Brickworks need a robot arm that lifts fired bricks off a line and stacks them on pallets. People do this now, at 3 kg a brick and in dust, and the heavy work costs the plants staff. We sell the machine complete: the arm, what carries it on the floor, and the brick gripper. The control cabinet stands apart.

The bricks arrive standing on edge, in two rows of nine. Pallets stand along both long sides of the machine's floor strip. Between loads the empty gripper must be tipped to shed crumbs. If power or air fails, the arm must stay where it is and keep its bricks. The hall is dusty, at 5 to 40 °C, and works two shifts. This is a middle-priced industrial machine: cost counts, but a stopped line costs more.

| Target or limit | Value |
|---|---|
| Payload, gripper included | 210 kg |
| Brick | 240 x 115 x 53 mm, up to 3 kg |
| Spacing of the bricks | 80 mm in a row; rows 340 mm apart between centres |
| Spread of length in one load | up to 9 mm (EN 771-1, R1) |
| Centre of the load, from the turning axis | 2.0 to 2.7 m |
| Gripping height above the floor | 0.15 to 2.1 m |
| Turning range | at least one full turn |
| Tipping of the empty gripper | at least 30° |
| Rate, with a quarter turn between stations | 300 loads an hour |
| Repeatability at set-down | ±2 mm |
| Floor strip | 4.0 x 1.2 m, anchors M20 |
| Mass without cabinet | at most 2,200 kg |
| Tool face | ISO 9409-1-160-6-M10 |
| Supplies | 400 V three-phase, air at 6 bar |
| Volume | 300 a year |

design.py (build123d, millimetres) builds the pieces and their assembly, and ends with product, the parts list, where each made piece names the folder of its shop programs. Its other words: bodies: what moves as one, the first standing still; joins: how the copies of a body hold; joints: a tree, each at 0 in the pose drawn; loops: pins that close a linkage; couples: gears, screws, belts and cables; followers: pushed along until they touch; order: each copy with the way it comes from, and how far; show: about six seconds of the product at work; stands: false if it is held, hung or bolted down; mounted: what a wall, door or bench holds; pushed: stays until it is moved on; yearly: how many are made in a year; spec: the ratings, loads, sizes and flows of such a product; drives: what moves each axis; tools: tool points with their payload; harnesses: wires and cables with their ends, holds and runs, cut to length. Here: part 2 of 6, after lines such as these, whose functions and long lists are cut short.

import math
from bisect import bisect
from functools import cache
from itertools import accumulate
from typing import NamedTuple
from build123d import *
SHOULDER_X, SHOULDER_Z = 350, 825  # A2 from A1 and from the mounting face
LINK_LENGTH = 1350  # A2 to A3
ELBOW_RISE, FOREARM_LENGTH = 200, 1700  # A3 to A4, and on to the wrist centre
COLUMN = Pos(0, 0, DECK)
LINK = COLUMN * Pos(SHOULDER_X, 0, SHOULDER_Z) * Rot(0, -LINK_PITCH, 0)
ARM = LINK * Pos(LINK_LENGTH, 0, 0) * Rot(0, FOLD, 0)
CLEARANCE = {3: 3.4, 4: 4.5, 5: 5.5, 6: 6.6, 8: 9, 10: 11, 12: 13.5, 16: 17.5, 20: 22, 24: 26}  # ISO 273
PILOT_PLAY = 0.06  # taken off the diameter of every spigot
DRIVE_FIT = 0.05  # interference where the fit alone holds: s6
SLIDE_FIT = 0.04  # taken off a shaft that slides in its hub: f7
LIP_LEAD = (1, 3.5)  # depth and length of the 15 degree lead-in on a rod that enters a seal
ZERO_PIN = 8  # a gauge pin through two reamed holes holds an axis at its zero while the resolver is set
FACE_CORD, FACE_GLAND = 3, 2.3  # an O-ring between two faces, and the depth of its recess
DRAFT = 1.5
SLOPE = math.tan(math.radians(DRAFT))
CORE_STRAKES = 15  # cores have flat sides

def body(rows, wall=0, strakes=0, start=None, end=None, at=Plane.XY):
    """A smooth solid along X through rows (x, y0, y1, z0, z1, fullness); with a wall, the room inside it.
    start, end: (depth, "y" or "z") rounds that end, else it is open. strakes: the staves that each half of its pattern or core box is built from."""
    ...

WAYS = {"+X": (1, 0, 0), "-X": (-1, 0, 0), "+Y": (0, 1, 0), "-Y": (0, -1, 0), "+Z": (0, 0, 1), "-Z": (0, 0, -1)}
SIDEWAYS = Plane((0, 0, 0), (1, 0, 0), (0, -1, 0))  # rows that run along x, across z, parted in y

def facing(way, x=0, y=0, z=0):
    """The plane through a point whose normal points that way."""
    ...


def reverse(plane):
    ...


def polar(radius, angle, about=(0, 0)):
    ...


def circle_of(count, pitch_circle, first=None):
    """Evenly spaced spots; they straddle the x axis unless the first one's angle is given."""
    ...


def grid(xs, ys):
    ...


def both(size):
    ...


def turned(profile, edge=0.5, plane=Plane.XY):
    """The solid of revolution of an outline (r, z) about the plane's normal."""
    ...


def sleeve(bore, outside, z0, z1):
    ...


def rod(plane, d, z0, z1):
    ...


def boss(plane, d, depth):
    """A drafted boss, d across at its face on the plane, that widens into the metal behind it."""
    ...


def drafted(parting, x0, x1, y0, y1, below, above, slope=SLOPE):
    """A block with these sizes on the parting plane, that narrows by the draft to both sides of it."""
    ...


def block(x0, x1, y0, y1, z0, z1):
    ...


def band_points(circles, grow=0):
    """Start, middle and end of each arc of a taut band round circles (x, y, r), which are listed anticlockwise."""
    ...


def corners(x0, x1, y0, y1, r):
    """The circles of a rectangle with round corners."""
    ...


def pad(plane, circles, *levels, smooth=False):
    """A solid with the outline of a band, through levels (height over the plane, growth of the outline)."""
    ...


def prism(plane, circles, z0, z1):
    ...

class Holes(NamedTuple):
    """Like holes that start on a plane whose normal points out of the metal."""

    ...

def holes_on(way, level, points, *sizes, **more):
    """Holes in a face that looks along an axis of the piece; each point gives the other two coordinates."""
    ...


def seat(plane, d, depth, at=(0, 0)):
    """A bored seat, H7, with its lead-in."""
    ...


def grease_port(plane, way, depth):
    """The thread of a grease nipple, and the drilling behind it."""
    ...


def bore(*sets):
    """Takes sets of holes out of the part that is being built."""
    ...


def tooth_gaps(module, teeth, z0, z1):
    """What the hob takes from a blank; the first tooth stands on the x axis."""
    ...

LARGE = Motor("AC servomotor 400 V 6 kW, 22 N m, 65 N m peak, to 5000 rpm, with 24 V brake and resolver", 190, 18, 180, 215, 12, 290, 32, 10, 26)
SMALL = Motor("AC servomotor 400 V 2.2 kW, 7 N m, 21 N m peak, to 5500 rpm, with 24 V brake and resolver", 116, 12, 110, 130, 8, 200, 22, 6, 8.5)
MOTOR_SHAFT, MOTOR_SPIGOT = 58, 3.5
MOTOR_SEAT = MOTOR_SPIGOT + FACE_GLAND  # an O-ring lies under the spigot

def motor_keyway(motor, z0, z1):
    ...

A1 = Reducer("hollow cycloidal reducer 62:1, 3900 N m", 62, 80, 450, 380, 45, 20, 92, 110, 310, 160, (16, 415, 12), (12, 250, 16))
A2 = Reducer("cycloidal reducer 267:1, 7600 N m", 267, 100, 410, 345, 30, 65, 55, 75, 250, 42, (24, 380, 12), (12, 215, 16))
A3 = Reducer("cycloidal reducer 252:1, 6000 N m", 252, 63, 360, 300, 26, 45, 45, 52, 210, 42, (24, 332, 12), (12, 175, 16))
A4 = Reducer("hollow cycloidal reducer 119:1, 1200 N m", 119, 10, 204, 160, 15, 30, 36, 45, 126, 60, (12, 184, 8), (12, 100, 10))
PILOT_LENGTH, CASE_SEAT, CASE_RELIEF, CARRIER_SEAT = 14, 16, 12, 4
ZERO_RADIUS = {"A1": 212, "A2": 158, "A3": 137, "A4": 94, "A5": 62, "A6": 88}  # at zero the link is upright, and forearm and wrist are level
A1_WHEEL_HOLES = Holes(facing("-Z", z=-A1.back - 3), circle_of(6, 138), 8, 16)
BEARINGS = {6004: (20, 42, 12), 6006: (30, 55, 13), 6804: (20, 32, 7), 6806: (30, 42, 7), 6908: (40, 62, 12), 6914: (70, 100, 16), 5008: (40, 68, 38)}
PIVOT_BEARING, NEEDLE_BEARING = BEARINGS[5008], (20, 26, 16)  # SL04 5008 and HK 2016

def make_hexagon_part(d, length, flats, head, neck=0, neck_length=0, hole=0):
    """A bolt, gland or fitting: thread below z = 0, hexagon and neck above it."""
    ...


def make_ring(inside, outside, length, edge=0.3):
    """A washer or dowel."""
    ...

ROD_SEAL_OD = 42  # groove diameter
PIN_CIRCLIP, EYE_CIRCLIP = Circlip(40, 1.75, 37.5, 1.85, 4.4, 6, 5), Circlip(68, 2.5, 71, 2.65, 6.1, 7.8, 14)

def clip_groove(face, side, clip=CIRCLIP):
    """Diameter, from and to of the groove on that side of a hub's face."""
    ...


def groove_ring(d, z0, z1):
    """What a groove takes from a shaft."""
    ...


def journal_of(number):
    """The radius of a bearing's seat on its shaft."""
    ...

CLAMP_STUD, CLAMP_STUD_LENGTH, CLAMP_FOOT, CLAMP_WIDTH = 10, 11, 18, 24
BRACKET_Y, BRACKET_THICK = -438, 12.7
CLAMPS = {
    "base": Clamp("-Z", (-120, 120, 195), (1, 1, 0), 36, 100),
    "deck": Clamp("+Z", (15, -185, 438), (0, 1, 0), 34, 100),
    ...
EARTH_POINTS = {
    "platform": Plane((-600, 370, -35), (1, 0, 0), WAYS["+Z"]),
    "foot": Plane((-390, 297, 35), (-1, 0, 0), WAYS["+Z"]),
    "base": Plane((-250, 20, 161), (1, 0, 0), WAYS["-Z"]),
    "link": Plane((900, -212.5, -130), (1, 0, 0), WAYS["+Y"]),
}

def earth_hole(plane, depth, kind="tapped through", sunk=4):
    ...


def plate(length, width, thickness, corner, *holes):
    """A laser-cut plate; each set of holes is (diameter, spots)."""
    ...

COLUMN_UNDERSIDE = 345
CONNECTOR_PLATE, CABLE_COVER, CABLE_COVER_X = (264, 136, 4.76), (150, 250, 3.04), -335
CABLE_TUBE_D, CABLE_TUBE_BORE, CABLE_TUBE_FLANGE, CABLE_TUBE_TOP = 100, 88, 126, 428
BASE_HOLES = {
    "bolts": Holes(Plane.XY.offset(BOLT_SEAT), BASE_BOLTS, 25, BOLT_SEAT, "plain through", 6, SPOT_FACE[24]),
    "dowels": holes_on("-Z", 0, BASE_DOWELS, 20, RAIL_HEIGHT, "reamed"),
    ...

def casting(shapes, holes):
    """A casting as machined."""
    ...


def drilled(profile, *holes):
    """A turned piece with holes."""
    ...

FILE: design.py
# Bulkhead fittings on the connector plate, with a socket for each motor: spot, hole
SOCKETS = {
    "A1": ((-60, 18), 40), "A2": ((0, 18), 40), "A3": ((60, 18), 40),
    "A4": ((-85, -27), 25), "A5": ((-45, -27), 25), "A6": ((-5, -27), 25),
    "data": ((32, -27), 16), "tool": ((62, -27), 16), "air": ((92, -27), 16),
}
BULKHEAD_LENGTH, BULKHEAD_FRONT = 16, (4, 20)  # the thread behind; the hexagon and the neck in front


def make_connector_plate():
    return plate(*CONNECTOR_PLATE, 8, (CLEARANCE[6], BASE_HOLES["connector plate"].spots), *((d + 0.5, [spot]) for spot, d in SOCKETS.values()))


def make_cable_cover():
    return plate(*CABLE_COVER, 10, (CLEARANCE[6], BASE_HOLES["cable cover"].spots))


def make_bulkhead(d, hole=0):
    """A panel socket, air coupling or earth stud."""
    return make_hexagon_part(d, BULKHEAD_LENGTH, d + 6, BULKHEAD_FRONT[0], d, BULKHEAD_FRONT[1], hole)


@cache
def make_nut(d, flats, height):
    with BuildPart() as nut:
        with BuildSketch():
            RegularPolygon(flats / 2, 6, major_radius=False)
            Circle(d / 2, mode=Mode.SUBTRACT)
        extrude(amount=height)
    return nut.part


# ---------------------------------------------------------------- column (frame COLUMN)

A2_RANGE = (-60, 130)  # forward from upright; further on, the piston rod would meet the hub
PEG_CIRCLE, PEG_ANGLE, PEG_D, BUFFER_D, BUFFER_HEIGHT = 232, 292, 36, 50, 33  # end stops
STUD_D, STUD_SEAT, STUD_SHANK, STUD_BOSS = 32, 50, 70, (80, 85)
BUFFER_LEAD = 12  # degrees from a peg at the end of its range to the buffer's centre
DRUM_PIVOT, DRUM_Y, DRUM_HALF = (-340, 735), -175, 171
PIN_SHANK, PIN_SEAT, PIN_FLANGE, PIN_CIRCLE = 66, 50, 90, 72
HORN_Y = (DRUM_Y - DRUM_HALF - PIN_SHANK, DRUM_Y + DRUM_HALF + PIN_SHANK)
BRACKET_SCREWS = [(-395, 622), (-340, 622), (-368, 558), (-313, 558)]
A2_FACE, A2_MOTOR_FACE = facing("-Y", SHOULDER_X, -85, SHOULDER_Z), facing("+Y", SHOULDER_X, 92, SHOULDER_Z)
A1_FACE = facing("-Z", z=COLUMN_UNDERSIDE)
A1_MODULE, A1_PINION_TEETH, A1_WHEEL_TEETH, A1_MOTOR_ANGLE, WHEEL_PILOT = 2.5, 24, 100, 120, 116
COLUMN_DECK, COLUMN_CEILING, COLUMN_WALL = 440, 400, 12
A1_MOTOR_FACE = Plane((*polar(A1_MODULE * (A1_PINION_TEETH + A1_WHEEL_TEETH) / 2, A1_MOTOR_ANGLE), 430), (*polar(1, A1_MOTOR_ANGLE), 0), (0, 0, 1))
COLUMN_FOOT = [(0, COLUMN_UNDERSIDE), (230, COLUMN_UNDERSIDE), (234, 360), (254, 370), (256, 386), (268, 396), (270, 420), (264, 434), (252, 444), (0, 444)]
FOOT_FLAT = 252  # for the rating plate, on the far side
GEAR_ROOM = [(0, 320), (186, 320), (186, 359), (193, 364), (193, 378), (226, 380), (228, COLUMN_CEILING), (46, COLUMN_CEILING), (46, 470), (0, 470)]
CHEEK_Y = (-77, 85)
CHEEK_VENTS = [polar(224, angle, (SHOULDER_X, SHOULDER_Z)) for angle in (-40, -10, 20, 55, 130, 180)]
# Corners with their radii: as seen along y (x, z), and as seen along x (y, z).
CHEEK = [(84, 362, 60), (618, 362, 455), (618, 1090, 262), (84, 1090, 262)], [(-150, 300, 0), (CHEEK_Y[1], 300, 0), (CHEEK_Y[1], 1200, 0), (CHEEK_Y[0], 1200, 0), (CHEEK_Y[0], 600, 300), (-150, 440, 120)]
FORK = [(-450, 376, 285), (-10, 376, 36), (-250, 545, 200), (-256, 822, 80), (-425, 822, 80)], [(40, 330, 0), (54, 330, 0), (54, 900, 0), (-404, 900, 0), (-404, 436, 200)]
CHEEK_EDGE, FORK_EDGE = 38, 24
CRADLE = [(2, 850), (-352, 850), (-352, 575), (-310, 500), (-245, 452), (-150, 424), (2, 424)]  # y, z of the gap between the horns
WINDOWS = [(facing("-Y", x, -60, z), [(half, 0, r), (-half, 0, r)]) for x, z, half, r in ((278, 508, 38, 60), (420, 532, 14, 17))]
BOX_FACE = facing("+Y", 440, 190, 560)  # the board box's boss
STOP_LUG = [(-300, 1), (-368, 1), (-368, 30), (-330, 62), (-240, 70), (-240, 28)]  # x, height over the underside
STOP_LUG_WIDTH = 36
A2_BUFFERS = [polar(PEG_CIRCLE, 90 - A2_RANGE[0] + PEG_ANGLE + BUFFER_LEAD), polar(PEG_CIRCLE, 90 - A2_RANGE[1] + PEG_ANGLE - BUFFER_LEAD)]
HUB_WAY = 38  # radius of the cored way from a motor to its reducer
BOX_WINDOW = corners(*both(38), *both(34), 26)
A1_SEAL = (CABLE_TUBE_D, 120, 12)
A1_LEVEL = facing("-Y", 0, -272, 400)  # filled up to this plug, the oil covers the wheel and has air above it to expand into
A2_OIL = grid([0], both(120))  # filler and drain, on the motor's face
HORN_FACES = [facing(way, DRUM_PIVOT[0], y, DRUM_PIVOT[1]) for way, y in zip(("-Y", "+Y"), HORN_Y)]
COLUMN_HOLES = {
    "A1 seat": seat(A1_FACE, A1.body, CASE_SEAT),
    "A1 case": A1.case_holes(A1_FACE, 23),
    "seal seat": Holes(facing("-Z", z=COLUMN_CEILING + 2), [(0, 0)], *A1_SEAL[1:], "seat", 3, 130),
    "cable way": Holes(facing("-Z", z=COLUMN_DECK - 28), [(0, 0)], CABLE_TUBE_D + 4, 28, "plain through"),
    "A1 motor seat": Holes(A1_MOTOR_FACE, [(0, 0)], LARGE.pilot, MOTOR_SEAT, "seat", 13, 250),
    "A1 motor": LARGE.fixing(A1_MOTOR_FACE, depth=20),
    "pinion way": Holes(A1_MOTOR_FACE.offset(-MOTOR_SEAT), [(0, 0)], 70, 26, "plain through"),
    "A1 oil": Holes(Plane.XY.offset(430), [(-70, -120)], 18, 430 - COLUMN_CEILING, "tapped through", 12, fine=True),
    "A1 level": Holes(A1_LEVEL, [(0, 0)], 18, 14, fine=True),
    "A1 level way": Holes(Plane(A1_LEVEL.location * Pos(0, 3) * Rot(-15, 0, 0)), [(0, 0)], 8, 52, "plain through"),
    **{name: CLAMPS[name].hole() for name in ("deck", "far deck")},
    "A2 seat": seat(A2_FACE, A2.body, CASE_SEAT),
    "A2 case": A2.case_holes(A2_FACE, 23),
    "buffers": Holes(A2_FACE, A2_BUFFERS, STUD_SEAT, STUD_SHANK, "seat", 4, STUD_BOSS[0] + 2),
    "A2 motor seat": seat(A2_MOTOR_FACE, LARGE.pilot, MOTOR_SEAT),
    "A2 motor": LARGE.fixing(A2_MOTOR_FACE, depth=20),
    "A2 oil": Holes(A2_MOTOR_FACE, A2_OIL, 18, 14, fine=True),
    "A2 oil way": Holes(A2_MOTOR_FACE, A2_OIL, 13, 122, "plain"),
    "near pin seat": seat(HORN_FACES[0], PIN_SEAT, PIN_SHANK - 4),
    "near pin": Holes(HORN_FACES[0], circle_of(4, PIN_CIRCLE), 8, 18),
    "far pin seat": seat(HORN_FACES[1], PIN_SEAT, PIN_SHANK - 4),
    "far pin": Holes(HORN_FACES[1], circle_of(4, PIN_CIRCLE), 8, 18),
    "bracket": holes_on("-Y", BRACKET_Y, BRACKET_SCREWS, 10, 22),
    **{f"vents {way}": holes_on(way, y, CHEEK_VENTS, 8, COLUMN_WALL + 1, "clear") for way, y in zip(("-Y", "+Y"), CHEEK_Y)},
    "clamping": holes_on("+Z", COLUMN_DECK, [polar(246, angle) for angle in (-110, -60, 60, 160)], 8, 77, "clear"),
    "box": Holes(BOX_FACE, grid(both(42), both(38)), 6, 12),
}


def blended(plane, points, inset):
    """A face through corners (u, v, radius)."""
    with BuildSketch(plane) as outline:
        Polygon(*(corner[:2] for corner in points), align=None)
        for u, v, radius in points:
            if radius:
                fillet(outline.vertices().sort_by_distance((u, v))[0], radius)
        if inset:
            offset(amount=-inset)
    return outline.sketch


def slab(front, side, edge, wall=0):
    """A body with these two views, drafted from y = 0 and rounded all round; with a wall, the room inside it."""
    with BuildPart() as part:
        add(Plane.XZ * Solid.extrude_taper(blended(Plane.XY, front, wall).face(), (0, 0, 420), DRAFT))
        mirror(about=Plane.XZ)
        extrude(blended(Plane.YZ, side, wall), amount=700, both=True, mode=Mode.INTERSECT)
        fillet(part.edges(Select.NEW), edge - wall)
    return part.part


def hub(unit, face, width):
    """The cast cup between a reducer's seat and its motor, and the oil room inside it."""
    r, ring, floor = unit.body / 2 - 4, unit.outside / 2 + 4, -unit.back - 4
    metal = [(0, 2 - width), (126, 2 - width), (126, 32 - width), (52, 36 - width), (52, floor - 36), (r + 4, floor - 12), (r + 15, floor - 2), (r + 15, -40), (ring, -36), (ring, -2), (0, -2)]
    oil = [(0, -width - 30), (HUB_WAY, -width - 30), (HUB_WAY, floor - 24), (r, floor), (r, 30), (0, 30)]
    return turned(metal, 0, face), turned(oil, 0, face)


@cache
def column_casting():
    foot = turned(COLUMN_FOOT, 0) & drafted(SIDEWAYS, -400, 400, 200, COLUMN_DECK, FOOT_FLAT, 300)
    metal, oil = hub(A2, A2_FACE, A2_MOTOR_FACE.origin.Y - A2_FACE.origin.Y)
    buffer_bosses = [boss(Plane(place), *STUD_BOSS) for place in COLUMN_HOLES["buffers"].places()]
    with BuildPart() as outside:
        add(foot)
        add(slab(*CHEEK, CHEEK_EDGE))
        add(slab(*FORK, FORK_EDGE))
        add([boss(A2_FACE, A2.outside + 16, 70), boss(A2_MOTOR_FACE, 284, 30), boss(A1_LEVEL, 38, 24), *buffer_bosses])
        add([boss(face, PIN_FLANGE + 14, 50) for face in HORN_FACES])
        add([boss(Plane(place), 30, 110) for place in COLUMN_HOLES["bracket"].places()])
        add(pad(BOX_FACE, corners(*both(56), *both(52), 16), (-BOX_FACE.origin.Y, 5), (0, 0)))
        with BuildSketch(Plane.XZ) as lug:
            Polygon(*((x, COLUMN_UNDERSIDE + z) for x, z in STOP_LUG[::-1]), align=None)
        extrude(lug.sketch, amount=STOP_LUG_WIDTH / 2, both=True, taper=3)
    with BuildPart() as room:
        add(slab(*CHEEK, CHEEK_EDGE, COLUMN_WALL))
        add([metal, rod(Plane.XY, 490, COLUMN_UNDERSIDE, COLUMN_DECK - 16)], mode=Mode.SUBTRACT)
        add([*buffer_bosses, *(rod(Plane(place), 38, -115, -2) for place in COLUMN_HOLES["A2 oil"].places())], mode=Mode.SUBTRACT)
        add([prism(A2_FACE, [(x, y, 30), (0.8 * x, 0.8 * y, 30)], -STUD_SHANK, -2) for x, y in A2_BUFFERS], mode=Mode.SUBTRACT)  # webs from the stops to the hub
        add([prism(*window, 0, 120) for window in WINDOWS])
        add(prism(BOX_FACE, BOX_WINDOW, -150, 20))
    with BuildPart() as cradle:
        with BuildSketch(Plane.YZ.offset(-460)):
            Polygon(*CRADLE, align=None)
        extrude(amount=400)
        add(block(-180, -60, 0, 60, COLUMN_DECK, 560))  # room for the A1 motor
        add(turned(sleeve(0, 530, 300, COLUMN_DECK + 2), 0), mode=Mode.SUBTRACT)
    return outside.part, Compound([*room.solids(), *cradle.solids(), oil.solid(), turned(GEAR_ROOM, 0).solid()])


def make_column():
    return casting(column_casting(), COLUMN_HOLES)


A1_WHEEL_WIDTH, A1_WHEEL_WEB, A1_WHEEL_TIP = 22, 13, A1_MODULE * (A1_WHEEL_TEETH + 2) / 2
A1_WHEEL = [(WHEEL_PILOT / 2, 0), (A1_WHEEL_TIP, 0), (A1_WHEEL_TIP, A1_WHEEL_WIDTH), (110, A1_WHEEL_WIDTH), (100, A1_WHEEL_WEB), (WHEEL_PILOT / 2, A1_WHEEL_WEB)]
A1_WHEEL_SCREWS = Holes(Plane.XY.offset(A1_WHEEL_WEB), A1_WHEEL_HOLES.spots, 8, A1_WHEEL_WEB, "clear")


def pinion_blank(motor, module, teeth, z0, z1):
    """Its hub stops on the shoulder of the motor's shaft."""
    r, neck, tip, start = motor.shaft / 2, motor.shaft / 2 + PINION_HUB, module * (teeth + 2) / 2, MOTOR_SPIGOT + 0.5
    return [(r, start), (neck, start), (neck, z0), (tip, z0), (tip, z1), (r, z1)]


A1_PINION = (LARGE, A1_MODULE, A1_PINION_TEETH, 38, 63)
PINION_HUB, PINION_SCREW = 9, 8  # the hub's wall, and the length of its set screw


def pinion_hole(motor):
    """The key drives the pinion; a set screw across from it keeps the pinion on the shaft."""
    return Holes(facing("-X", -motor.shaft / 2 - PINION_HUB, 0, 13), [(0, 0)], 8, PINION_HUB + 1, "tapped through")


def make_pinion(motor, module, teeth, z0, z1):
    with BuildPart() as pinion:
        add(turned(pinion_blank(motor, module, teeth, z0, z1)))
        add([tooth_gaps(module, teeth, z0, z1), motor_keyway(motor, 0, z1)], mode=Mode.SUBTRACT)
        bore(pinion_hole(motor))
    return pinion.part


def make_a1_wheel():
    with BuildPart() as wheel:
        add(turned(A1_WHEEL))
        bore(A1_WHEEL_SCREWS)
        add(tooth_gaps(A1_MODULE, A1_WHEEL_TEETH, -1, A1_WHEEL_WIDTH + 1), mode=Mode.SUBTRACT)
    return wheel.part


# A stop is a pressed-in stud with a polyurethane sleeve bonded on. The peak torque of A2 puts 82 kN and 560 MPa on it, and 140 MPa
# on the mouth of its iron socket; that of A3, 120 MPa on the aluminium one. So the stud's neck yields before the casting does.
# The controller keeps the axes off their stops and brakes them; a stop that has been run into at speed is renewed.
BUFFER = sleeve(STUD_D + 0.2, BUFFER_D, 0, BUFFER_HEIGHT)
STUD_FIT = STUD_SEAT + DRIVE_FIT
STOP_STUD = [(0, -STUD_SHANK), (STUD_FIT / 2, -STUD_SHANK, 1.5), (STUD_FIT / 2, 0), (STUD_D / 2, 0), (STUD_D / 2, BUFFER_HEIGHT, 1.5), (0, BUFFER_HEIGHT)]


def puller_hole(top):
    return Holes(Plane.XY.offset(top), [(0, 0)], 12, 18)


STOP_STUD_HOLES = [puller_hole(BUFFER_HEIGHT), Holes(facing("-Z", z=-STUD_SHANK), [(0, 0)], 10, STUD_SHANK + 12, "plain through")]  # the second vents the seat


def make_stop_stud():
    return drilled(STOP_STUD, *STOP_STUD_HOLES)


def make_stop_buffer():
    return turned(BUFFER)


# The hose bracket: a plate with a mast on the near horn, and an arm that reaches toward the shoulder.
BRACKET_PLATE = [(-398, 536), (-235, 542), (-155, 630), (-155, 715), (-300, 715), (-368, 830), (-455, 962), (-494, 950), (-480, 770)]
BRACKET_ARM = [(-320, 665), (25, 660), (85, 675), (85, 745), (68, 818), (20, 818), (20, 708), (-320, 712)]
BRACKET_ARM_SCREWS = [(-298, 690), (-175, 690)]


def bracket_holes(thickness, screw, clear, tapped):
    face = Plane.XY.offset(thickness)
    return Holes(face, clear, screw, thickness, "clear"), Holes(face, tapped, CLAMP_STUD, thickness, "tapped through")


BRACKET_PLATE_HOLES = bracket_holes(BRACKET_THICK, 10, BRACKET_SCREWS, [*BRACKET_ARM_SCREWS, CLAMPS["mast"].foot[::2]])
BRACKET_ARM_HOLES = bracket_holes(BRACKET_THICK, 10, BRACKET_ARM_SCREWS, [CLAMPS[name].foot[::2] for name in ("riser", "bracket")])


def bracket(outline, thickness, holes):
    with BuildPart() as sheet:
        with BuildSketch() as blank:
            Polygon(*outline, align=None)
            fillet(blank.vertices(), 10)
        extrude(amount=thickness)
        bore(*holes)
    return sheet.part


def make_bracket_plate():
    return bracket(BRACKET_PLATE, BRACKET_THICK, BRACKET_PLATE_HOLES)


def make_bracket_arm():
    return bracket(BRACKET_ARM, BRACKET_THICK, BRACKET_ARM_HOLES)


# ---------------------------------------------------------------- board box (frame BOX: y points down)

BOX = COLUMN * BOX_FACE.location
BOX_HALF, BOX_TOP, BOX_BOTTOM, BOX_DEPTH, BOX_FLOOR, BOX_WALL = 72, -62, 296, 60, 7, 10
BOX_MIDDLE = (BOX_TOP + BOX_BOTTOM) / 2
BOX_OUTLINE = corners(*both(BOX_HALF), BOX_TOP, BOX_BOTTOM, 18)
LID_SCREWS = grid(both(BOX_HALF - BOX_WALL / 2), (-150, 0, 150))
LID_THICK, GASKET_THICK = 3.04, 2
BOARD_SIZE, BOARD_THICK, BOARD_CORNER, BOARD_AT = (76, 230), 1.6, 3, (18, 72, 17)
BOARD_SCREWS = [*grid([32], (-95, 0, 108)), *grid([-10], (-95, 0, 108))]
GLAND_Y, GLAND_Z = [-26 + 28 * k for k in range(7)], 26
BOX_HOLES = {
    "column": COLUMN_HOLES["box"]._replace(plane=Plane.XY).opposite(BOX_FLOOR - 1, sunk=2, sunk_d=13),
    "lid": Holes(facing("+Z", 0, BOX_MIDDLE, BOX_DEPTH), LID_SCREWS, 5, 13),
    "board": Holes(facing("+Z", *BOARD_AT), BOARD_SCREWS, 3, 7.5, sunk=2, sunk_d=13),
    "glands": holes_on("-X", 2 - BOX_HALF, grid(GLAND_Y, [GLAND_Z]), 16, BOX_WALL + 1, "tapped through", 3, 24, True),
}


@cache
def box_casting():
    with BuildPart() as hollow:
        add(pad(Plane.XY, BOX_OUTLINE, (BOX_FLOOR, -BOX_WALL - SLOPE * BOX_DEPTH), (BOX_DEPTH, -BOX_WALL)))
        add([boss(Plane(place), 9, BOARD_AT[2] - 2) for place in BOX_HOLES["board"].places(1.5)], mode=Mode.SUBTRACT)
    return pad(Plane.XY, BOX_OUTLINE, (0, -SLOPE * BOX_DEPTH), (BOX_DEPTH, 0)), hollow.part


def make_board_box():
    return casting(box_casting(), BOX_HOLES)


def make_box_lid():
    return plate(2 * BOX_HALF, BOX_BOTTOM - BOX_TOP, LID_THICK, 18, (CLEARANCE[5], LID_SCREWS))


def make_box_gasket():
    with BuildPart() as gasket:
        add(plate(2 * BOX_HALF, BOX_BOTTOM - BOX_TOP, GASKET_THICK, 18, (CLEARANCE[5], LID_SCREWS)))
        with BuildSketch():
            RectangleRounded(2 * (BOX_HALF - BOX_WALL), BOX_BOTTOM - BOX_TOP - 2 * BOX_WALL, 18 - BOX_WALL)
        extrude(amount=GASKET_THICK, mode=Mode.SUBTRACT)
    return gasket.part


def make_resolver_board():
    return plate(*BOARD_SIZE, BOARD_THICK, BOARD_CORNER, (3.2, BOARD_SCREWS))


def make_gland():
    return make_hexagon_part(16, 8, 19, 3.5, 18.5, 21.5, 6.9)


# ---------------------------------------------------------------- link arm (frame LINK)

# Rows: x, y from and to, z from and to, fullness.
LINK_ROWS = [
    (-235, -425, -228, -235, 235, 7),
    (10, -428, -228, -245, 228, 7),
    (170, -430, -228, -272, 155, 7),
    (350, -430, -228, -275, 112, 7),
    (600, -420, -222, -242, 132, 7),
    (900, -392, -208, -208, 165, 7),
    (1150, -372, -200, -190, 192, 7),
    (1340, -368, -200, -192, 198, 7),
    (1548, -368, -200, -196, 198, 7),
]
LINK_ENDS = dict(start=(235, "y"), end=(198, "y"))
LINK_WALL = 14
CRANK, CRANK_ANGLE, EAR_D = 240, 102, 136
EAR = polar(CRANK, CRANK_ANGLE)
EAR_FACE = facing("-Y", EAR[0], DRUM_Y - PIVOT_BEARING[2] / 2 - PIN_SHANK, EAR[1])
A3_Y, A3_RANGE, A3_PEG_CIRCLE = -143, (-120, 155), 212
SHOULDER_HUB = facing("+Y", y=A2_FACE.origin.Y - A2.out + CARRIER_SEAT)
ELBOW_HUB = facing("+Y", LINK_LENGTH, A3_Y - A3.out + CARRIER_SEAT)
SHOULDER_HUB_D, ELBOW_HUB_D, SHOULDER_GRIP, ELBOW_GRIP = 260, 250, 86, 36
LOWER_MOUTH, LOWER_MOUTH_SKEW = [(150, -440), (150, -470), (-300, -470), (-300, -276), (-70, -276)], 14
UPPER_MOUTH, UPPER_NOTCH = [(1340, -400), (1600, -400), (1600, -248), (1480, -248), (1340, -350)], (1405, 320)
PEG_FACE_Y, PEG_GAP, PEG_COLLAR, PEG_WALL, PEG_FLOOR, PEG_LEDGE = -214, 12, 7, 15.5, 8, 4


class Peg(NamedTuple):
    """A stop peg, pressed into a boss of the link that is cored from inside."""

    spot: tuple
    length: float
    seat: float
    shank: float

    @property
    def boss_d(self):
        return self.seat + 2 * PEG_WALL

    @property
    def fit(self):
        return self.seat + DRIVE_FIT


PEGS = {
    "shoulder": Peg(polar(PEG_CIRCLE, PEG_ANGLE), A2_FACE.origin.Y - PEG_GAP - PEG_FACE_Y, 65, 75),
    "elbow": Peg((LINK_LENGTH - A3_PEG_CIRCLE, 0), A3_Y - PEG_GAP - PEG_FACE_Y, 55, 60),
}
RIM_LUG, RIM_LUG_Y = [(*polar(radius, 211), 22) for radius in (232, 258)], (-250, -232)  # on the rim of the lower mouth
LINK_WINDOW = facing("+Y", 880, -208, 0)  # the motor harness leaves here
LINK_WINDOW_SHAPE, SHOULDER_POCKET = [(45, 0, 45), (-45, 0, 45)], 168
INNER_CLAMPS = ("link low", "link low hose", "link high hose")
EDGE_BOSSES = [facing("-Z", x, -340, z) for x, z in ((500, -263), (760, -229))]  # for the user's hose holders
# The gauge pin of A2 is guided in a low rib beside the hub, over which the piston rod passes at the forward end of the range
A2_ZERO, ZERO_RIB = facing("+Y", -ZERO_RADIUS["A2"], DRUM_Y - 23), 40
ZERO_GUIDE = 25  # in the elbow's wall, for the pin of A3
LINK_HOLES = {
    "A2 seat": seat(SHOULDER_HUB, A2.nose, CARRIER_SEAT),
    "A3 seat": seat(ELBOW_HUB, A3.nose, CARRIER_SEAT),
    "A2 carrier": A2.carrier_holes(reverse(SHOULDER_HUB.offset(-CARRIER_SEAT - SHOULDER_GRIP)), SHOULDER_GRIP, sunk=6),
    "A3 carrier": A3.carrier_holes(reverse(ELBOW_HUB.offset(-CARRIER_SEAT - ELBOW_GRIP)), ELBOW_GRIP, sunk=6),
    "pin seat": Holes(EAR_FACE, [(0, 0)], PIN_SEAT, 54, "seat", 40, PIN_FLANGE + 4),
    "pin": Holes(EAR_FACE, circle_of(4, PIN_CIRCLE), 8, 18),
    **{f"{name} peg": holes_on("+Y", PEG_FACE_Y, [peg.spot], peg.seat, peg.shank + 1, "seat", 18, peg.seat + PEG_COLLAR + 4) for name, peg in PEGS.items()},
    "lower fittings": holes_on("-Y", -395, grid([810], (-60, 70)), 12, 14, "tapped through", 10, 44),
    "upper fittings": holes_on("-Y", -367, grid([1160], (-60, 70)), 12, 14, "tapped through", 10, 44),
    "inner clamps": holes_on("+Y", -198, [CLAMPS[name].foot[::2] for name in INNER_CLAMPS], CLAMP_STUD, 53, "tapped through"),
    "drains": holes_on("+Y", -198, grid((-175, LINK_LENGTH + 148), both(45)), 8, 60, "clear"),
    "link back": CLAMPS["link back"].hole(18, "tapped through"),
    "earth": earth_hole(EARTH_POINTS["link"], LINK_WALL + 1),
    **{f"edge {k}": Holes(plane, [(0, 0)], 12, 22, "tapped through") for k, plane in enumerate(EDGE_BOSSES)},
    "A2 zero": Holes(A2_ZERO, [(0, 0)], ZERO_PIN, ZERO_RIB + 5, "reamed"),
    "A3 zero": holes_on("+Y", -198, [(LINK_LENGTH + ZERO_RADIUS["A3"], 0)], ZERO_PIN, ZERO_GUIDE, "reamed"),
}


@cache
def link_casting(strakes=0):
    web = prism(Plane.XZ, [(*PEGS["shoulder"].spot, PEGS["shoulder"].boss_d / 2 + 2), (27, 0, 110), (*EAR, EAR_D / 2), (-16, 0, 110)], 190, 280) & drafted(Plane.XY, -300, 300, -272, -204, 330, 330)
    ear = rod(EAR_FACE, EAR_D - 16, -50, 4)
    sockets = [(Plane(LINK_HOLES[f"{name} peg"].places()[0]), peg) for name, peg in PEGS.items()]
    with BuildPart() as outside:
        add(body(LINK_ROWS, 0, strakes, **LINK_ENDS))
        add([web, rod(SHOULDER_HUB, SHOULDER_HUB_D, -85, 0), rod(ELBOW_HUB, ELBOW_HUB_D, -20, 0)])
        add([rod(plane, 30, -12, 0) for plane in EDGE_BOSSES])
        add(prism(Plane.XZ, RIM_LUG, -RIM_LUG_Y[1], -RIM_LUG_Y[0]))
        add(prism(A2_ZERO, [(40, 0, 15), (0, 0, 14)], -ZERO_RIB, 2) & drafted(Plane.XY, -300, 0, -300, A2_ZERO.origin.Y, 30, 30))
    with BuildPart() as hollow:
        add(body(LINK_ROWS, LINK_WALL, CORE_STRAKES, **LINK_ENDS))
        with BuildSketch(Plane.XY.rotated((0, LOWER_MOUTH_SKEW, 0))):
            with BuildLine():
                Polyline(*LOWER_MOUTH)
                TangentArc(LOWER_MOUTH[-1], LOWER_MOUTH[0], tangent=(1, 0))
            make_face()
        extrude(amount=340, both=True)
        with BuildSketch():
            Polygon(*UPPER_MOUTH, align=None)
        extrude(amount=240, both=True)
        add(rod(facing("-Y", UPPER_NOTCH[0], -260), UPPER_NOTCH[1], 0, 135))
        bosses = [rod(LINK_HOLES[name].plane, d, -30, 4) for name, d in (("A2 carrier", SHOULDER_HUB_D - 4), ("A3 carrier", ELBOW_HUB_D - 20))]
        bosses += [rod(plane, peg.boss_d, -peg.shank - PEG_FLOOR, 0) for plane, peg in sockets]
        bosses += [rod(CLAMPS[name].plane, 36, -20, 0) for name in INNER_CLAMPS]
        add([ear, *bosses], mode=Mode.SUBTRACT)
        add([rod(plane, peg.seat - 2 * PEG_LEDGE, -peg.shank - PEG_FLOOR - 1, -PEG_LEDGE) for plane, peg in sockets])
        add([boss(reverse(SHOULDER_HUB.offset(-76)), SHOULDER_POCKET, 100), prism(LINK_WINDOW, LINK_WINDOW_SHAPE, -40, 25)])
    return outside.part, hollow.part


def make_link_arm():
    return casting(link_casting(), LINK_HOLES)


def peg_outline(peg):
    """It tapers with the bending moment. When A2 pushes on its stop with its peak torque, it has 400 MPa, and the mouth of its iron socket 210."""
    collar = (peg.seat + PEG_COLLAR) / 2
    return [(0, -peg.shank), (peg.fit / 2, -peg.shank, 1.5), (peg.fit / 2, 0), (collar, 0), (collar, 8), (PEG_D / 2, peg.length - 32), (PEG_D / 2, peg.length, 2), (0, peg.length)]


def make_stop_peg(peg):
    return drilled(peg_outline(peg), puller_hole(peg.length))


# ---------------------------------------------------------------- counterbalance (frame DRUM: z runs from the trunnions to the eye)

EYE_POINT = (LINK * Pos(EAR[0], DRUM_Y, EAR[1])).position
DRUM_POINT = (COLUMN * Pos(DRUM_PIVOT[0], DRUM_Y, DRUM_PIVOT[1])).position
DRUM = Plane(DRUM_POINT, Vector(0, 1, 0).cross(EYE_POINT - DRUM_POINT), EYE_POINT - DRUM_POINT).location
EYE = DRUM * Pos(0, 0, (EYE_POINT - DRUM_POINT).length)
DRUM_REAR, DRUM_FRONT, DRUM_D, DRUM_BORE, DRUM_FLANGE, DRUM_PILOT = -252, 255, 316, 292, 344, 300
DRUM_BEAD = 340
DRUM_OUTLINE = [(d / 2, z) for d, z in (
    (0, DRUM_REAR), (DRUM_FLANGE, DRUM_REAR), (DRUM_FLANGE, -226), (DRUM_D, -216), (DRUM_D, -206), (DRUM_BEAD, -198), (DRUM_BEAD, -176), (DRUM_D, -166),
    (DRUM_D, 216), (DRUM_FLANGE, 226), (DRUM_FLANGE, DRUM_FRONT), (0, DRUM_FRONT),
)]
DRUM_SCREWS = circle_of(8, 322)
# The trunnions and the eye swing on sealed, greased roller bearings, rated 81 kN and 118 kN at rest. The eye turns half a turn in a
# cycle under 28 to 41 kN, for which that gives 30 million cycles; it has a nipple, and circlips hold both its rings
TRUNNION_D, TRUNNION_DEPTH = 110, 54
TRUNNION_FACES = {side: facing(way).offset(DRUM_HALF) for side, way in (("near", "-Y"), ("far", "+Y"))}
DRUM_HOLES = {
    "front seat": seat(Plane.XY.offset(DRUM_FRONT), DRUM_PILOT, 7),
    "front": Holes(Plane.XY.offset(DRUM_FRONT), DRUM_SCREWS, 10, 21),
    "rear": Holes(facing("-Z", z=DRUM_REAR), DRUM_SCREWS, 10, 20),
    **{f"{side} bearing": seat(face, *PIVOT_BEARING[1:]) for side, face in TRUNNION_FACES.items()},
    **{f"{side} pin room": Holes(face.offset(-PIVOT_BEARING[2]), [(0, 0)], PIVOT_BEARING[1] - 8, 8, "plain") for side, face in TRUNNION_FACES.items()},
}
REAR_CAP_THICK = 12.7

BREATHER_HOLE = Holes(facing("-Z"), [(0, 0)], 16, REAR_CAP_THICK, "tapped through", fine=True)  # the room behind the piston breathes through a filter


@cache
def drum_casting():
    with BuildPart() as outside:
        add(turned(DRUM_OUTLINE, 0))
        add([boss(face, TRUNNION_D, 30) for face in TRUNNION_FACES.values()])
    with BuildPart() as hollow:
        add(rod(Plane.XY, DRUM_BORE, DRUM_REAR - 20, DRUM_FRONT + 20))
        add([rod(face, TRUNNION_D - 12, -TRUNNION_DEPTH, 0) for face in TRUNNION_FACES.values()], mode=Mode.SUBTRACT)
    return outside.part, hollow.part


def make_drum():
    return casting(drum_casting(), DRUM_HOLES)


def make_rear_cap():
    with BuildPart() as cap:
        with BuildSketch():
            Circle(DRUM_FLANGE / 2 + 2)
            with Locations(DRUM_SCREWS):
                Circle(CLEARANCE[10] / 2, mode=Mode.SUBTRACT)
        extrude(amount=REAR_CAP_THICK)
        bore(BREATHER_HOLE)
    return cap.part


# The piston's ring of 20 cm2 pushes 0.81 litre into 2.84 litres of nitrogen. Filled to 140 bar at 20 degrees C with the link upright,
# it has 176 bar and relieves A2 of 8,200 N m with the link level. As a real gas that sheds no heat, it reaches 261 bar at the end
# of the range, or 284 bar and 57 kN from 40 degrees C. The front cap is the cylinder's head: its drillings join the room round
# the rod to both accumulators
CAP_FRONT, CAP_NOSE, CAP_D, CAP_BACK, GALLERY_Z, ACCUMULATOR_X = 310, 335, 344, DRUM_FRONT - 6, 288, 93
CYLINDER_BORE, CYLINDER_D, CYLINDER_THREAD, CYLINDER_PITCH, CYLINDER_SPAN = 60, 76, 72, 2, (-225, 276)
ROD_D, ROD_LENGTH, EYE_SHANK, EYE_D, PISTON_LENGTH, PISTON_GRIP = 32, 560, 75, 100, 56, 40
SEAL_GROOVE, SEAL_SQUEEZE = (298, 306), 1.4
TOP_PRESSURE = 284
ROD_CHROME = 0.02
ROD_GROUND = ROD_D - SLIDE_FIT - 2 * ROD_CHROME  # the chrome brings it to 31.96, the middle of f7
GALLERIES = ("+X", "-X", "+Y")
PORT_SPOTS = [tuple(Vector(WAYS[side]) * ACCUMULATOR_X)[:2] for side in GALLERIES]
GUIDE_BUSH, WIPER, TUBE_RECESS = (ROD_D, 36, 20), (ROD_D, 42, 5), 66
WIPER_Z = CAP_NOSE - WIPER[2]
GUIDE_Z = WIPER_Z - GUIDE_BUSH[2]
FRONT_CAP = [
    (CYLINDER_THREAD / 2, CAP_BACK), (DRUM_PILOT / 2 - 0.1, CAP_BACK), (DRUM_PILOT / 2 - 0.1, DRUM_FRONT), (CAP_D / 2, DRUM_FRONT), (CAP_D / 2, CAP_FRONT, 3),
    (45, CAP_FRONT), (45, CAP_NOSE, 3), (WIPER[1] / 2, CAP_NOSE), (WIPER[1] / 2, WIPER_Z), (GUIDE_BUSH[1] / 2, WIPER_Z), (GUIDE_BUSH[1] / 2, GUIDE_Z),
    (ROD_D / 2 + 0.15, GUIDE_Z), (ROD_D / 2 + 0.15, SEAL_GROOVE[1], 0.2),
    (ROD_SEAL_OD / 2, SEAL_GROOVE[1]), (ROD_SEAL_OD / 2, SEAL_GROOVE[0]), (28, SEAL_GROOVE[0]), (28, CYLINDER_SPAN[1]), (CYLINDER_THREAD / 2, CYLINDER_SPAN[1]),
]
THREAD_END = CYLINDER_SPAN[1] - 4
THREAD_RELIEF = (74, THREAD_END, CYLINDER_SPAN[1])  # diameter, from, to
FRONT_CAP_HOLES = {
    "screws": DRUM_HOLES["front"].opposite(42, sunk=14),
    "ports": holes_on("-Z", CAP_BACK, PORT_SPOTS, 18, 14, fine=True),
    "port ways": holes_on("-Z", CAP_BACK, PORT_SPOTS, 12, GALLERY_Z - CAP_BACK, "plain"),
    "gauge": Holes(Plane.XY.offset(CAP_FRONT), grid(both(115), [0]), 10, 16, "tapped through"),  # and the filling coupling
    **{f"plug {way}": Holes(facing(way, z=GALLERY_Z).offset(CAP_D / 2 - 5), [(0, 0)], 18, 14, "tapped", 6, fine=True) for way in GALLERIES},
    **{f"gallery {way}": Holes(facing(way, z=GALLERY_Z).offset(CAP_D / 2 - 5), [(0, 0)], 15, CAP_D / 2 - 28, "plain") for way in GALLERIES},
}


def make_front_cap():
    with BuildPart() as cap:
        add(turned(FRONT_CAP))
        add(rod(Plane.XY, *THREAD_RELIEF), mode=Mode.SUBTRACT)
        bore(*FRONT_CAP_HOLES.values())
    return cap.part


CYLINDER_TUBE = [
    (CYLINDER_BORE / 2, CYLINDER_SPAN[0], 2), (CYLINDER_D / 2, CYLINDER_SPAN[0]), (CYLINDER_D / 2, CAP_BACK - 10), (CYLINDER_THREAD / 2, CAP_BACK - 10),
    (CYLINDER_THREAD / 2, THREAD_END, 1), (34.5, THREAD_END), (34.5, CYLINDER_SPAN[1], 0.2), (TUBE_RECESS / 2, CYLINDER_SPAN[1], 0.2),
    (TUBE_RECESS / 2, CYLINDER_SPAN[1] - FACE_GLAND), (CYLINDER_BORE / 2, CYLINDER_SPAN[1] - FACE_GLAND, 0.2),
]
# The rod's faced end lies in a pocket of the piston, where an O-ring seals it. Two guide rings keep the iron off the bore.
PISTON_D, PISTON_POCKET = CYLINDER_BORE - 0.4, ROD_D
PISTON = [(10.25, 0), (PISTON_D / 2, 0), (PISTON_D / 2, PISTON_LENGTH), (PISTON_POCKET / 2, PISTON_LENGTH), (PISTON_POCKET / 2, PISTON_GRIP), (10.25, PISTON_GRIP)]
PISTON_GROOVE, PISTON_SEAL_WIDTH, POCKET_GROOVE = (53.4, 18, 26.5), 6, (36, 48, 51.4)  # filled to 84% and 72%
GUIDE_STRIP = (1.5, 9.5)  # thickness and width
GUIDE_GROOVES = [(CYLINDER_BORE - 2 * GUIDE_STRIP[0], z, z + GUIDE_STRIP[1] + 0.2) for z in (4, 31)]


def piston_rod_outline(stock=0):
    r, (depth, length) = ROD_GROUND / 2, LIP_LEAD
    run = length * (depth + stock) / depth
    return [(0, 0), (r - depth, 0, 0), (r + stock, run), (r + stock, ROD_LENGTH - run), (r - depth, ROD_LENGTH, 0), (0, ROD_LENGTH)]


ROD_HOLES = [Holes(plane, [(0, 0)], 20, 34) for plane in (facing("-Z"), Plane.XY.offset(ROD_LENGTH))]
EYE_OUTLINE = [(0, 0, EYE_D / 2), (-14, 8 - EYE_SHANK, 8), (14, 8 - EYE_SHANK, 8)]
EYE_HALF, EYE_SHOULDER, EYE_GROOVE = 26, PIVOT_BEARING[1] - 6, clip_groove(PIVOT_BEARING[2] / 2, 1, EYE_CIRCLIP)
EYE_FLANK = Edge.make_line(band_points(EYE_OUTLINE)[0][2], band_points(EYE_OUTLINE)[1][0])
EYE_HOLES = {
    "bearing": seat(Plane.XY.offset(EYE_HALF), PIVOT_BEARING[1], EYE_HALF + PIVOT_BEARING[2] / 2),
    "pin way": Holes(Plane.XY.offset(EYE_HALF), [(0, 0)], EYE_SHOULDER, 2 * EYE_HALF, "plain through"),
    "rod": Holes(facing("-Y", y=-EYE_SHANK), [(0, 0)], 20, 31),
    **grease_port(Plane(EYE_FLANK @ 0.2, (0, 0, 1), (EYE_FLANK @ 0).normalized()), 4, 19),
}


def make_cylinder_tube():
    return turned(CYLINDER_TUBE)


def make_piston():
    with BuildPart() as piston:
        add(turned(PISTON))
        add([groove_ring(*groove) for groove in (PISTON_GROOVE, *GUIDE_GROOVES)], mode=Mode.SUBTRACT)
        add(rod(Plane.XY, *POCKET_GROOVE), mode=Mode.SUBTRACT)
    return piston.part


@cache
def make_guide_ring(groove):
    """A length of guide strip, laid round the floor of its groove."""
    with BuildPart() as ring:
        add(make_ring(groove, groove + 2 * GUIDE_STRIP[0] - SLIDE_FIT, GUIDE_STRIP[1]))
        add(block(0, groove, -1, 1, 0, GUIDE_STRIP[1]), mode=Mode.SUBTRACT)
    return ring.part


def make_piston_rod():
    return drilled(piston_rod_outline(), *ROD_HOLES)


def make_rod_eye():
    with BuildPart() as eye:
        add(prism(Plane.XY, EYE_OUTLINE, *both(EYE_HALF)))
        bore(*EYE_HOLES.values())
        add(rod(Plane.XY, *EYE_GROOVE), mode=Mode.SUBTRACT)
    return eye.part


ACCUMULATOR_D, ACCUMULATOR_END = 95, 460
SADDLE_Z, SADDLE_WIDTH, SADDLE_THICK, BAND_THICK = -190, 140, 20, 0.8


def make_accumulator():
    with BuildPart() as accumulator:
        add([turned(sleeve(0, ACCUMULATOR_D, 16, ACCUMULATOR_END), 3), make_hexagon_part(18, 12, 27, 18), rod(Plane.XY, 24, ACCUMULATOR_END, ACCUMULATOR_END + 22)])
    return accumulator.part


def make_accumulator_saddle():
    """It sits on the cylinder tube, and a band draws the free ends of both accumulators into it."""
    with BuildPart() as saddle:
        with BuildSketch():
            Rectangle(SADDLE_WIDTH, ACCUMULATOR_D)
            Circle(CYLINDER_D / 2, mode=Mode.SUBTRACT)
            with Locations(grid(both(ACCUMULATOR_X), [0])):
                Circle(ACCUMULATOR_D / 2, mode=Mode.SUBTRACT)
        extrude(amount=SADDLE_THICK)
    return saddle.part


def make_band_clamp():
    with BuildPart() as clamp:
        with BuildSketch():
            SlotCenterToCenter(2 * ACCUMULATOR_X, ACCUMULATOR_D + 2 * BAND_THICK)
            with Locations((0, ACCUMULATOR_D / 2 + 6)):
                RectangleRounded(30, 12, 3)  # the worm's housing
            SlotCenterToCenter(2 * ACCUMULATOR_X, ACCUMULATOR_D - DRIVE_FIT, mode=Mode.SUBTRACT)
        extrude(amount=SADDLE_THICK)
    return clamp.part


def make_gauge():
    with BuildPart() as gauge:
        add([make_hexagon_part(10, 10, 14, 9), turned([(0, 8), (25, 8), (25, 30), (22, 30), (22, 28), (0, 28)], 1)])
    return gauge.part


PIN_GROOVE = clip_groove(-PIN_SHANK - PIVOT_BEARING[2], -1, PIN_CIRCLIP)
PIN_END, PIN_SHOULDER, PIN_JOURNAL = -PIN_SHANK - PIVOT_BEARING[2] - 6, 0.2 - PIN_SHANK, journal_of(5008)
PIVOT_PIN = [
    (0, PIN_END), (PIN_JOURNAL, PIN_END, 1), (PIN_JOURNAL, PIN_SHOULDER), ((PIN_SEAT - PILOT_PLAY) / 2, PIN_SHOULDER, 1),
    ((PIN_SEAT - PILOT_PLAY) / 2, 0), (PIN_FLANGE / 2, 0), (PIN_FLANGE / 2, 10, 1), (0, 10),
]
PIVOT_PIN_HOLES, PIN_PULLER = Holes(Plane.XY.offset(10), circle_of(4, PIN_CIRCLE), 8, 10, "clear"), puller_hole(10)


def make_pivot_pin():
    with BuildPart() as pin:
        add(drilled(PIVOT_PIN, PIVOT_PIN_HOLES, PIN_PULLER))
        add(groove_ring(*PIN_GROOVE), mode=Mode.SUBTRACT)
    return pin.part


# ---------------------------------------------------------------- arm housing (frame ARM)

A3_FACE, A3_MOTOR_FACE = facing("-Y", y=A3_Y), facing("+Y", y=126)
GEAR_FACE, MOTOR_PLATE_THICK = -35, 20
NECK_END, EXTENSION_END, FOREARM_FLANGE, FOREARM_PILOT = 725, 1180, 224, 160
FOREARM_SCREWS = circle_of(12, 198)
# Rows: x, z from and to, y to and from (both negated), fullness.
HOUSING_ROWS = [(-165, -165, 330, -120, 92, 5), (25, -163, 330, -120, 92, 5), (110, -130, 330, -118, 94, 4), (200, -50, 315, -108, 94, 3), (290, 55, 298, -97, 93, 2.4), (390, 108, 292, -91, 91, 2), (520, 110, 290, -90, 90, 2), (705, 113, 287, -87, 87, 2)]
HOUSING_ENDS = dict(start=(165, "z", 1 / 3), at=SIDEWAYS)
HOUSING_WALL, HOUSING_STEP = 13, 90  # the wrist motors lie on the step behind the gear case
HOUSING_CLAMPS = ("arm", "arm hose", "arm top", "neck hose")
WRIST_MODULE, WRIST_PINION_TEETH, WRIST_WHEEL_TEETH = 2, 35, 65
WRIST_MOTOR_ANGLES = {"A4": -22, "A5": 53, "A6": 127}  # about the forearm, from +y toward +z
WRIST_MOTOR_SPOTS = {axis: polar(WRIST_MODULE * (WRIST_PINION_TEETH + WRIST_WHEEL_TEETH) / 2, angle) for axis, angle in WRIST_MOTOR_ANGLES.items()}
FOREARM_AXIS = facing("+X", z=ELBOW_RISE)  # its x is the arm's y, and its y the arm's z
GEAR_CASE = [(*WRIST_MOTOR_SPOTS["A4"], 64), (*WRIST_MOTOR_SPOTS["A5"], 64), (0, 86, 64), (*WRIST_MOTOR_SPOTS["A6"], 64), (0, 0, 94)]
GEAR_CASE_LAND = 22
GEAR_FLOOR, GEAR_WALL = 36, 12  # the wall that closes the gear case in front
WHEEL_SEAT = facing("-X", GEAR_FLOOR + 1, 0, ELBOW_RISE)  # of the A4 wheel's bearing, with the A4 tube's seal beyond it
WHEEL_SEAT_END = WHEEL_SEAT.origin.X + BEARINGS[6914][2]
A4_SEAL, GEAR_SEAL_X = (40, 62, 7), WHEEL_SEAT_END + 2
WHEEL_BOSS_D, WHEEL_BOSS_END = 124, GEAR_SEAL_X + A4_SEAL[2] + 4
MOTOR_PLATE = [(138, -82, 15), (138, 8, 15), (105, 125, 15), (0, 135, 15), (-105, 125, 15), (-109, 70, 15), (0, 0, 94)]
PLATE_SCREWS = [(22, -84), (129, 30), (0, 138), (-95, 20), (-74, -38), (-27, -78)]
PLATE_DOWELS, PLATE_DOWEL = [(-30, 136), (-2, -83)], (8, 24)
A3_OIL = [(0, -112), (112, 0)]  # x, z of drain and filler
A3_BUFFERS = [polar(A3_PEG_CIRCLE, 180 + A3_RANGE[0] - BUFFER_LEAD - 1), polar(A3_PEG_CIRCLE, 180 + A3_RANGE[1] + BUFFER_LEAD + 1)]
A3_RING_DEPTH = 38
A3_SKIRT = [(0, -100), (A3.body / 2 - 4, -100), (A3.body / 2 + 22, -30), (0, -30)]  # blends the reducer's cup into the wall
INTERFACE_AT, INTERFACE_PITCH = (410, 95, ELBOW_RISE), 36
STUD_LUG_D, STUD_LUG_DEPTH = 92, 82  # the lugs of the stops run into the wall
HOUSING_HOLES = {
    "A3 seat": seat(A3_FACE, A3.body, CASE_SEAT),
    "A3 case": A3.case_holes(A3_FACE, 27),
    "buffers": Holes(A3_FACE, A3_BUFFERS, STUD_SEAT, STUD_SHANK, "seat"),
    "A3 motor seat": seat(A3_MOTOR_FACE, LARGE.pilot, MOTOR_SEAT),
    "A3 motor": LARGE.fixing(A3_MOTOR_FACE, depth=20),
    "A3 oil": holes_on("+Y", A3_MOTOR_FACE.origin.Y, A3_OIL, 18, 14, fine=True),
    "A3 oil way": holes_on("+Y", A3_MOTOR_FACE.origin.Y, A3_OIL, 14, 125, "plain"),
    "A3 oil inlet": holes_on("-Y", A3_Y + A3.back + 4, A3_OIL, 14, 100, "plain"),
    "motor plate": holes_on("-X", GEAR_FACE, [(y, ELBOW_RISE + z) for y, z in PLATE_SCREWS], 8, 16),
    "dowels": holes_on("-X", GEAR_FACE, [(y, ELBOW_RISE + z) for y, z in PLATE_DOWELS], PLATE_DOWEL[0], PLATE_DOWEL[1] / 2 + 2, "reamed blind"),
    "wheel seat": Holes(WHEEL_SEAT, [(0, 0)], *BEARINGS[6914][1:], "seat", 3, BEARINGS[6914][1] + 8),
    "wheel room": Holes(facing("-X", WHEEL_SEAT_END, 0, ELBOW_RISE), [(0, 0)], BEARINGS[6914][1] - 8, GEAR_SEAL_X - WHEEL_SEAT_END, "plain"),
    "seal seat": seat(facing("-X", GEAR_SEAL_X, 0, ELBOW_RISE), *A4_SEAL[1:]),
    "neck seat": seat(FOREARM_AXIS.offset(NECK_END), FOREARM_PILOT, 6),
    "neck": Holes(FOREARM_AXIS.offset(NECK_END), FOREARM_SCREWS, 10, 23),
    "interface": Holes(facing("+Y", *INTERFACE_AT), grid([30], both(INTERFACE_PITCH / 2)), 6, 22, "tapped through"),
    **{name: CLAMPS[name].hole(20, "tapped through", 0) for name in HOUSING_CLAMPS},
}


@cache
def housing_casting(strakes=0):
    metal, oil = hub(A3, A3_FACE, A3_MOTOR_FACE.origin.Y - A3_Y)
    stud_lugs = [prism(A3_FACE, [(x, y, STUD_LUG_D / 2), (0.7 * x, 0.7 * y, 44)], -STUD_LUG_DEPTH, 0) for x, y in A3_BUFFERS]
    with BuildPart() as outside:
        add(body(HOUSING_ROWS, 0, strakes, **HOUSING_ENDS))
        add(boss(A3_MOTOR_FACE, 264, 60))
        add(turned(A3_SKIRT, 0, A3_FACE))
        add(block(-300, GEAR_FACE + 4, -200, 200, HOUSING_STEP, 400), mode=Mode.SUBTRACT)
        add([metal & block(-200, 200, -200, 0, -200, 200), rod(A3_FACE, A3.outside + 16, -A3_RING_DEPTH, 0)])
        add(stud_lugs)
        add([CLAMPS[name].post(12) for name in HOUSING_CLAMPS])
        add([boss(Plane(place), 26, 12) for place in HOUSING_HOLES["interface"].places()])
        add(pad(FOREARM_AXIS, GEAR_CASE, (GEAR_FACE, 0), (45, 0), (135, -56)))
        add(turned([(0, 684), (84, 684), (FOREARM_FLANGE / 2, 694), (FOREARM_FLANGE / 2, NECK_END), (0, NECK_END)], 0, FOREARM_AXIS))
    with BuildPart() as room:
        add(body(HOUSING_ROWS, HOUSING_WALL, CORE_STRAKES, **HOUSING_ENDS))
        add(block(-300, GEAR_FACE + 28, -200, 200, HOUSING_STEP - HOUSING_WALL, 400), mode=Mode.SUBTRACT)
        add([metal, *stud_lugs, *(rod(Plane(place), 36, -212, -2) for place in HOUSING_HOLES["A3 oil"].places())], mode=Mode.SUBTRACT)
        add(pad(FOREARM_AXIS, GEAR_CASE, (GEAR_FACE, GEAR_WALL - GEAR_CASE_LAND), (GEAR_FLOOR + GEAR_WALL, GEAR_WALL - GEAR_CASE_LAND)), mode=Mode.SUBTRACT)
        add([block(GEAR_FACE, GEAR_FLOOR + GEAR_WALL, -200, 200, ELBOW_RISE - 55, 400), rod(FOREARM_AXIS, WHEEL_BOSS_D, GEAR_FLOOR, WHEEL_BOSS_END)], mode=Mode.SUBTRACT)
        add(pad(FOREARM_AXIS, GEAR_CASE, (GEAR_FACE - 3, -GEAR_CASE_LAND), (GEAR_FLOOR, -GEAR_CASE_LAND)))
        add([rod(FOREARM_AXIS, BEARINGS[6914][1] - 8, 0, WHEEL_SEAT_END - 2), rod(FOREARM_AXIS, A4_SEAL[1] - 8, 0, WHEEL_BOSS_END + 5)])
        add(rod(FOREARM_AXIS, 140, 690, NECK_END + 20))
    return outside.part, Compound([*room.solids(), *oil.solids()])


def make_arm_housing():
    return casting(housing_casting(), HOUSING_HOLES)


# An angle on the neck carries the socket and the air coupling at which the wrist's dress pack parts
INTERFACE_LEG, INTERFACE_WALL, INTERFACE_LENGTH = 50, 5, 70
INTERFACE_SCREWS = HOUSING_HOLES["interface"]._replace(plane=facing("+Y")).opposite(INTERFACE_WALL)
INTERFACE_PORTS = holes_on("+X", INTERFACE_WALL, grid([33], both(INTERFACE_PITCH / 2)), 16.5, INTERFACE_WALL, "plain through")


def make_interface_angle():
    with BuildPart() as angle:
        with BuildSketch():
            Rectangle(INTERFACE_LEG, INTERFACE_WALL, align=Align.MIN)
            Rectangle(INTERFACE_WALL, INTERFACE_LEG, align=Align.MIN)
        extrude(amount=INTERFACE_LENGTH / 2, both=True)
        bore(INTERFACE_SCREWS, INTERFACE_PORTS)
    return angle.part


def wrist_motor_face(axis):
    """Where a wrist motor lies on the motor plate; the A6 motor's sockets face down, the others' to the far side."""
    return Plane((*WRIST_MOTOR_SPOTS[axis], -MOTOR_PLATE_THICK), (-1, 0, 0) if axis == "A6" else (0, -1, 0), (0, 0, -1))


END_FLOAT = 0.3  # of the three wheels between the gear case's wall and the motor plate
MOTOR_PLATE_HOLES = {
    "bearing": seat(Plane.XY, BEARINGS[6806][1], BEARINGS[6806][2] + END_FLOAT),
    "shaft room": Holes(Plane.XY, [(0, 0)], BEARINGS[6806][1] - 4, BEARINGS[6806][2] + 3, "plain"),
    "dowels": Holes(Plane.XY, PLATE_DOWELS, PLATE_DOWEL[0], PLATE_DOWEL[1] / 2 + 2, "reamed blind"),
    "screws": holes_on("-Z", -7, PLATE_SCREWS, 8, 7, "clear", MOTOR_PLATE_THICK - 7),
    "oil": holes_on("-Z", -MOTOR_PLATE_THICK, [(-20, -45)], 18, MOTOR_PLATE_THICK, "tapped through", fine=True),
    "motor seats": holes_on("-Z", -MOTOR_PLATE_THICK, WRIST_MOTOR_SPOTS.values(), SMALL.pilot, MOTOR_SEAT, "seat"),
    "pinion ways": holes_on("-Z", MOTOR_SEAT - MOTOR_PLATE_THICK, WRIST_MOTOR_SPOTS.values(), 80, MOTOR_PLATE_THICK - MOTOR_SEAT, "plain through"),
    **{axis: SMALL.fixing(wrist_motor_face(axis), "tapped through", MOTOR_PLATE_THICK) for axis in WRIST_MOTOR_SPOTS},
}


def make_motor_plate():
    with BuildPart() as cover:
        add(prism(Plane.XY, MOTOR_PLATE, -MOTOR_PLATE_THICK, 0))
        bore(*MOTOR_PLATE_HOLES.values())
    return cover.part


# ---------------------------------------------------------------- forearm (frame FOREARM: z runs along A4, from the elbow)

FOREARM = ARM * FOREARM_AXIS.location
EXTENSION_D, EXTENSION_BORE, EXTENSION_GRIP = 166, 140, 20
EXTENSION_OUTLINE = [
    (0, NECK_END), (FOREARM_FLANGE / 2, NECK_END), (FOREARM_FLANGE / 2, NECK_END + 22), (EXTENSION_D / 2, NECK_END + 32),
    (EXTENSION_D / 2, EXTENSION_END - 32), (FOREARM_FLANGE / 2, EXTENSION_END - 22), (FOREARM_FLANGE / 2, EXTENSION_END), (0, EXTENSION_END),
]
EXTENSION_TURN = 30  # brings its hose clamp up on the far side
EXTENSION_HOLES = {
    "rear seat": seat(facing("-Z", z=NECK_END), FOREARM_PILOT, 6),
    "front seat": seat(Plane.XY.offset(EXTENSION_END), FOREARM_PILOT, 6),
    "rear": Holes(facing("-Z", z=NECK_END), FOREARM_SCREWS, 10, EXTENSION_GRIP, "clear"),
    "front": Holes(Plane.XY.offset(EXTENSION_END), FOREARM_SCREWS, 10, EXTENSION_GRIP, "clear"),
    "clamp": CLAMPS["extension hose"].hole(16, "tapped through", 0),
    "zero": Holes(Plane.XY.offset(EXTENSION_END), [polar(ZERO_RADIUS["A4"], -EXTENSION_TURN)], ZERO_PIN, EXTENSION_GRIP, "clear"),
}
BACK_FACE_D = 178  # the flanges are faced behind, down to this diameter, for the screw heads
BACK_FACES = [(NECK_END + EXTENSION_GRIP, NECK_END + EXTENSION_GRIP + 14), (EXTENSION_END - EXTENSION_GRIP - 14, EXTENSION_END - EXTENSION_GRIP)]
CENTRING_RING = sleeve(EXTENSION_BORE, FOREARM_PILOT - PILOT_PLAY, -5.9, 5.9)


@cache
def extension_casting():
    return turned(EXTENSION_OUTLINE, 0) + CLAMPS["extension hose"].post(8), rod(Plane.XY, EXTENSION_BORE, NECK_END - 20, EXTENSION_END + 20)


def make_arm_extension():
    with BuildPart() as extension:
        add(casting(extension_casting(), EXTENSION_HOLES))
        add([turned(sleeve(BACK_FACE_D, FOREARM_FLANGE + 2, *span), 0) for span in BACK_FACES], mode=Mode.SUBTRACT)
    return extension.part


def make_centring_ring():
    return turned(CENTRING_RING)


WRIST_ROOT = -455  # from the wrist centre
A4_CARRIER = FOREARM_LENGTH + WRIST_ROOT - A4.out
WRIST_FLANGE = [
    (A4_SEAL[1] / 2, EXTENSION_END - 5), ((FOREARM_PILOT - PILOT_PLAY) / 2, EXTENSION_END - 5), ((FOREARM_PILOT - PILOT_PLAY) / 2, EXTENSION_END), (FOREARM_FLANGE / 2, EXTENSION_END),
    (FOREARM_FLANGE / 2, A4_CARRIER + 19, 8), (A4.body / 2 + 2, A4_CARRIER + 19), (A4.body / 2 + 2, A4_CARRIER + CARRIER_SEAT), (A4.nose / 2, A4_CARRIER + CARRIER_SEAT),
    (A4.nose / 2, A4_CARRIER), (26, A4_CARRIER), (26, EXTENSION_END + 2), (A4_SEAL[1] / 2, EXTENSION_END + 2),
]
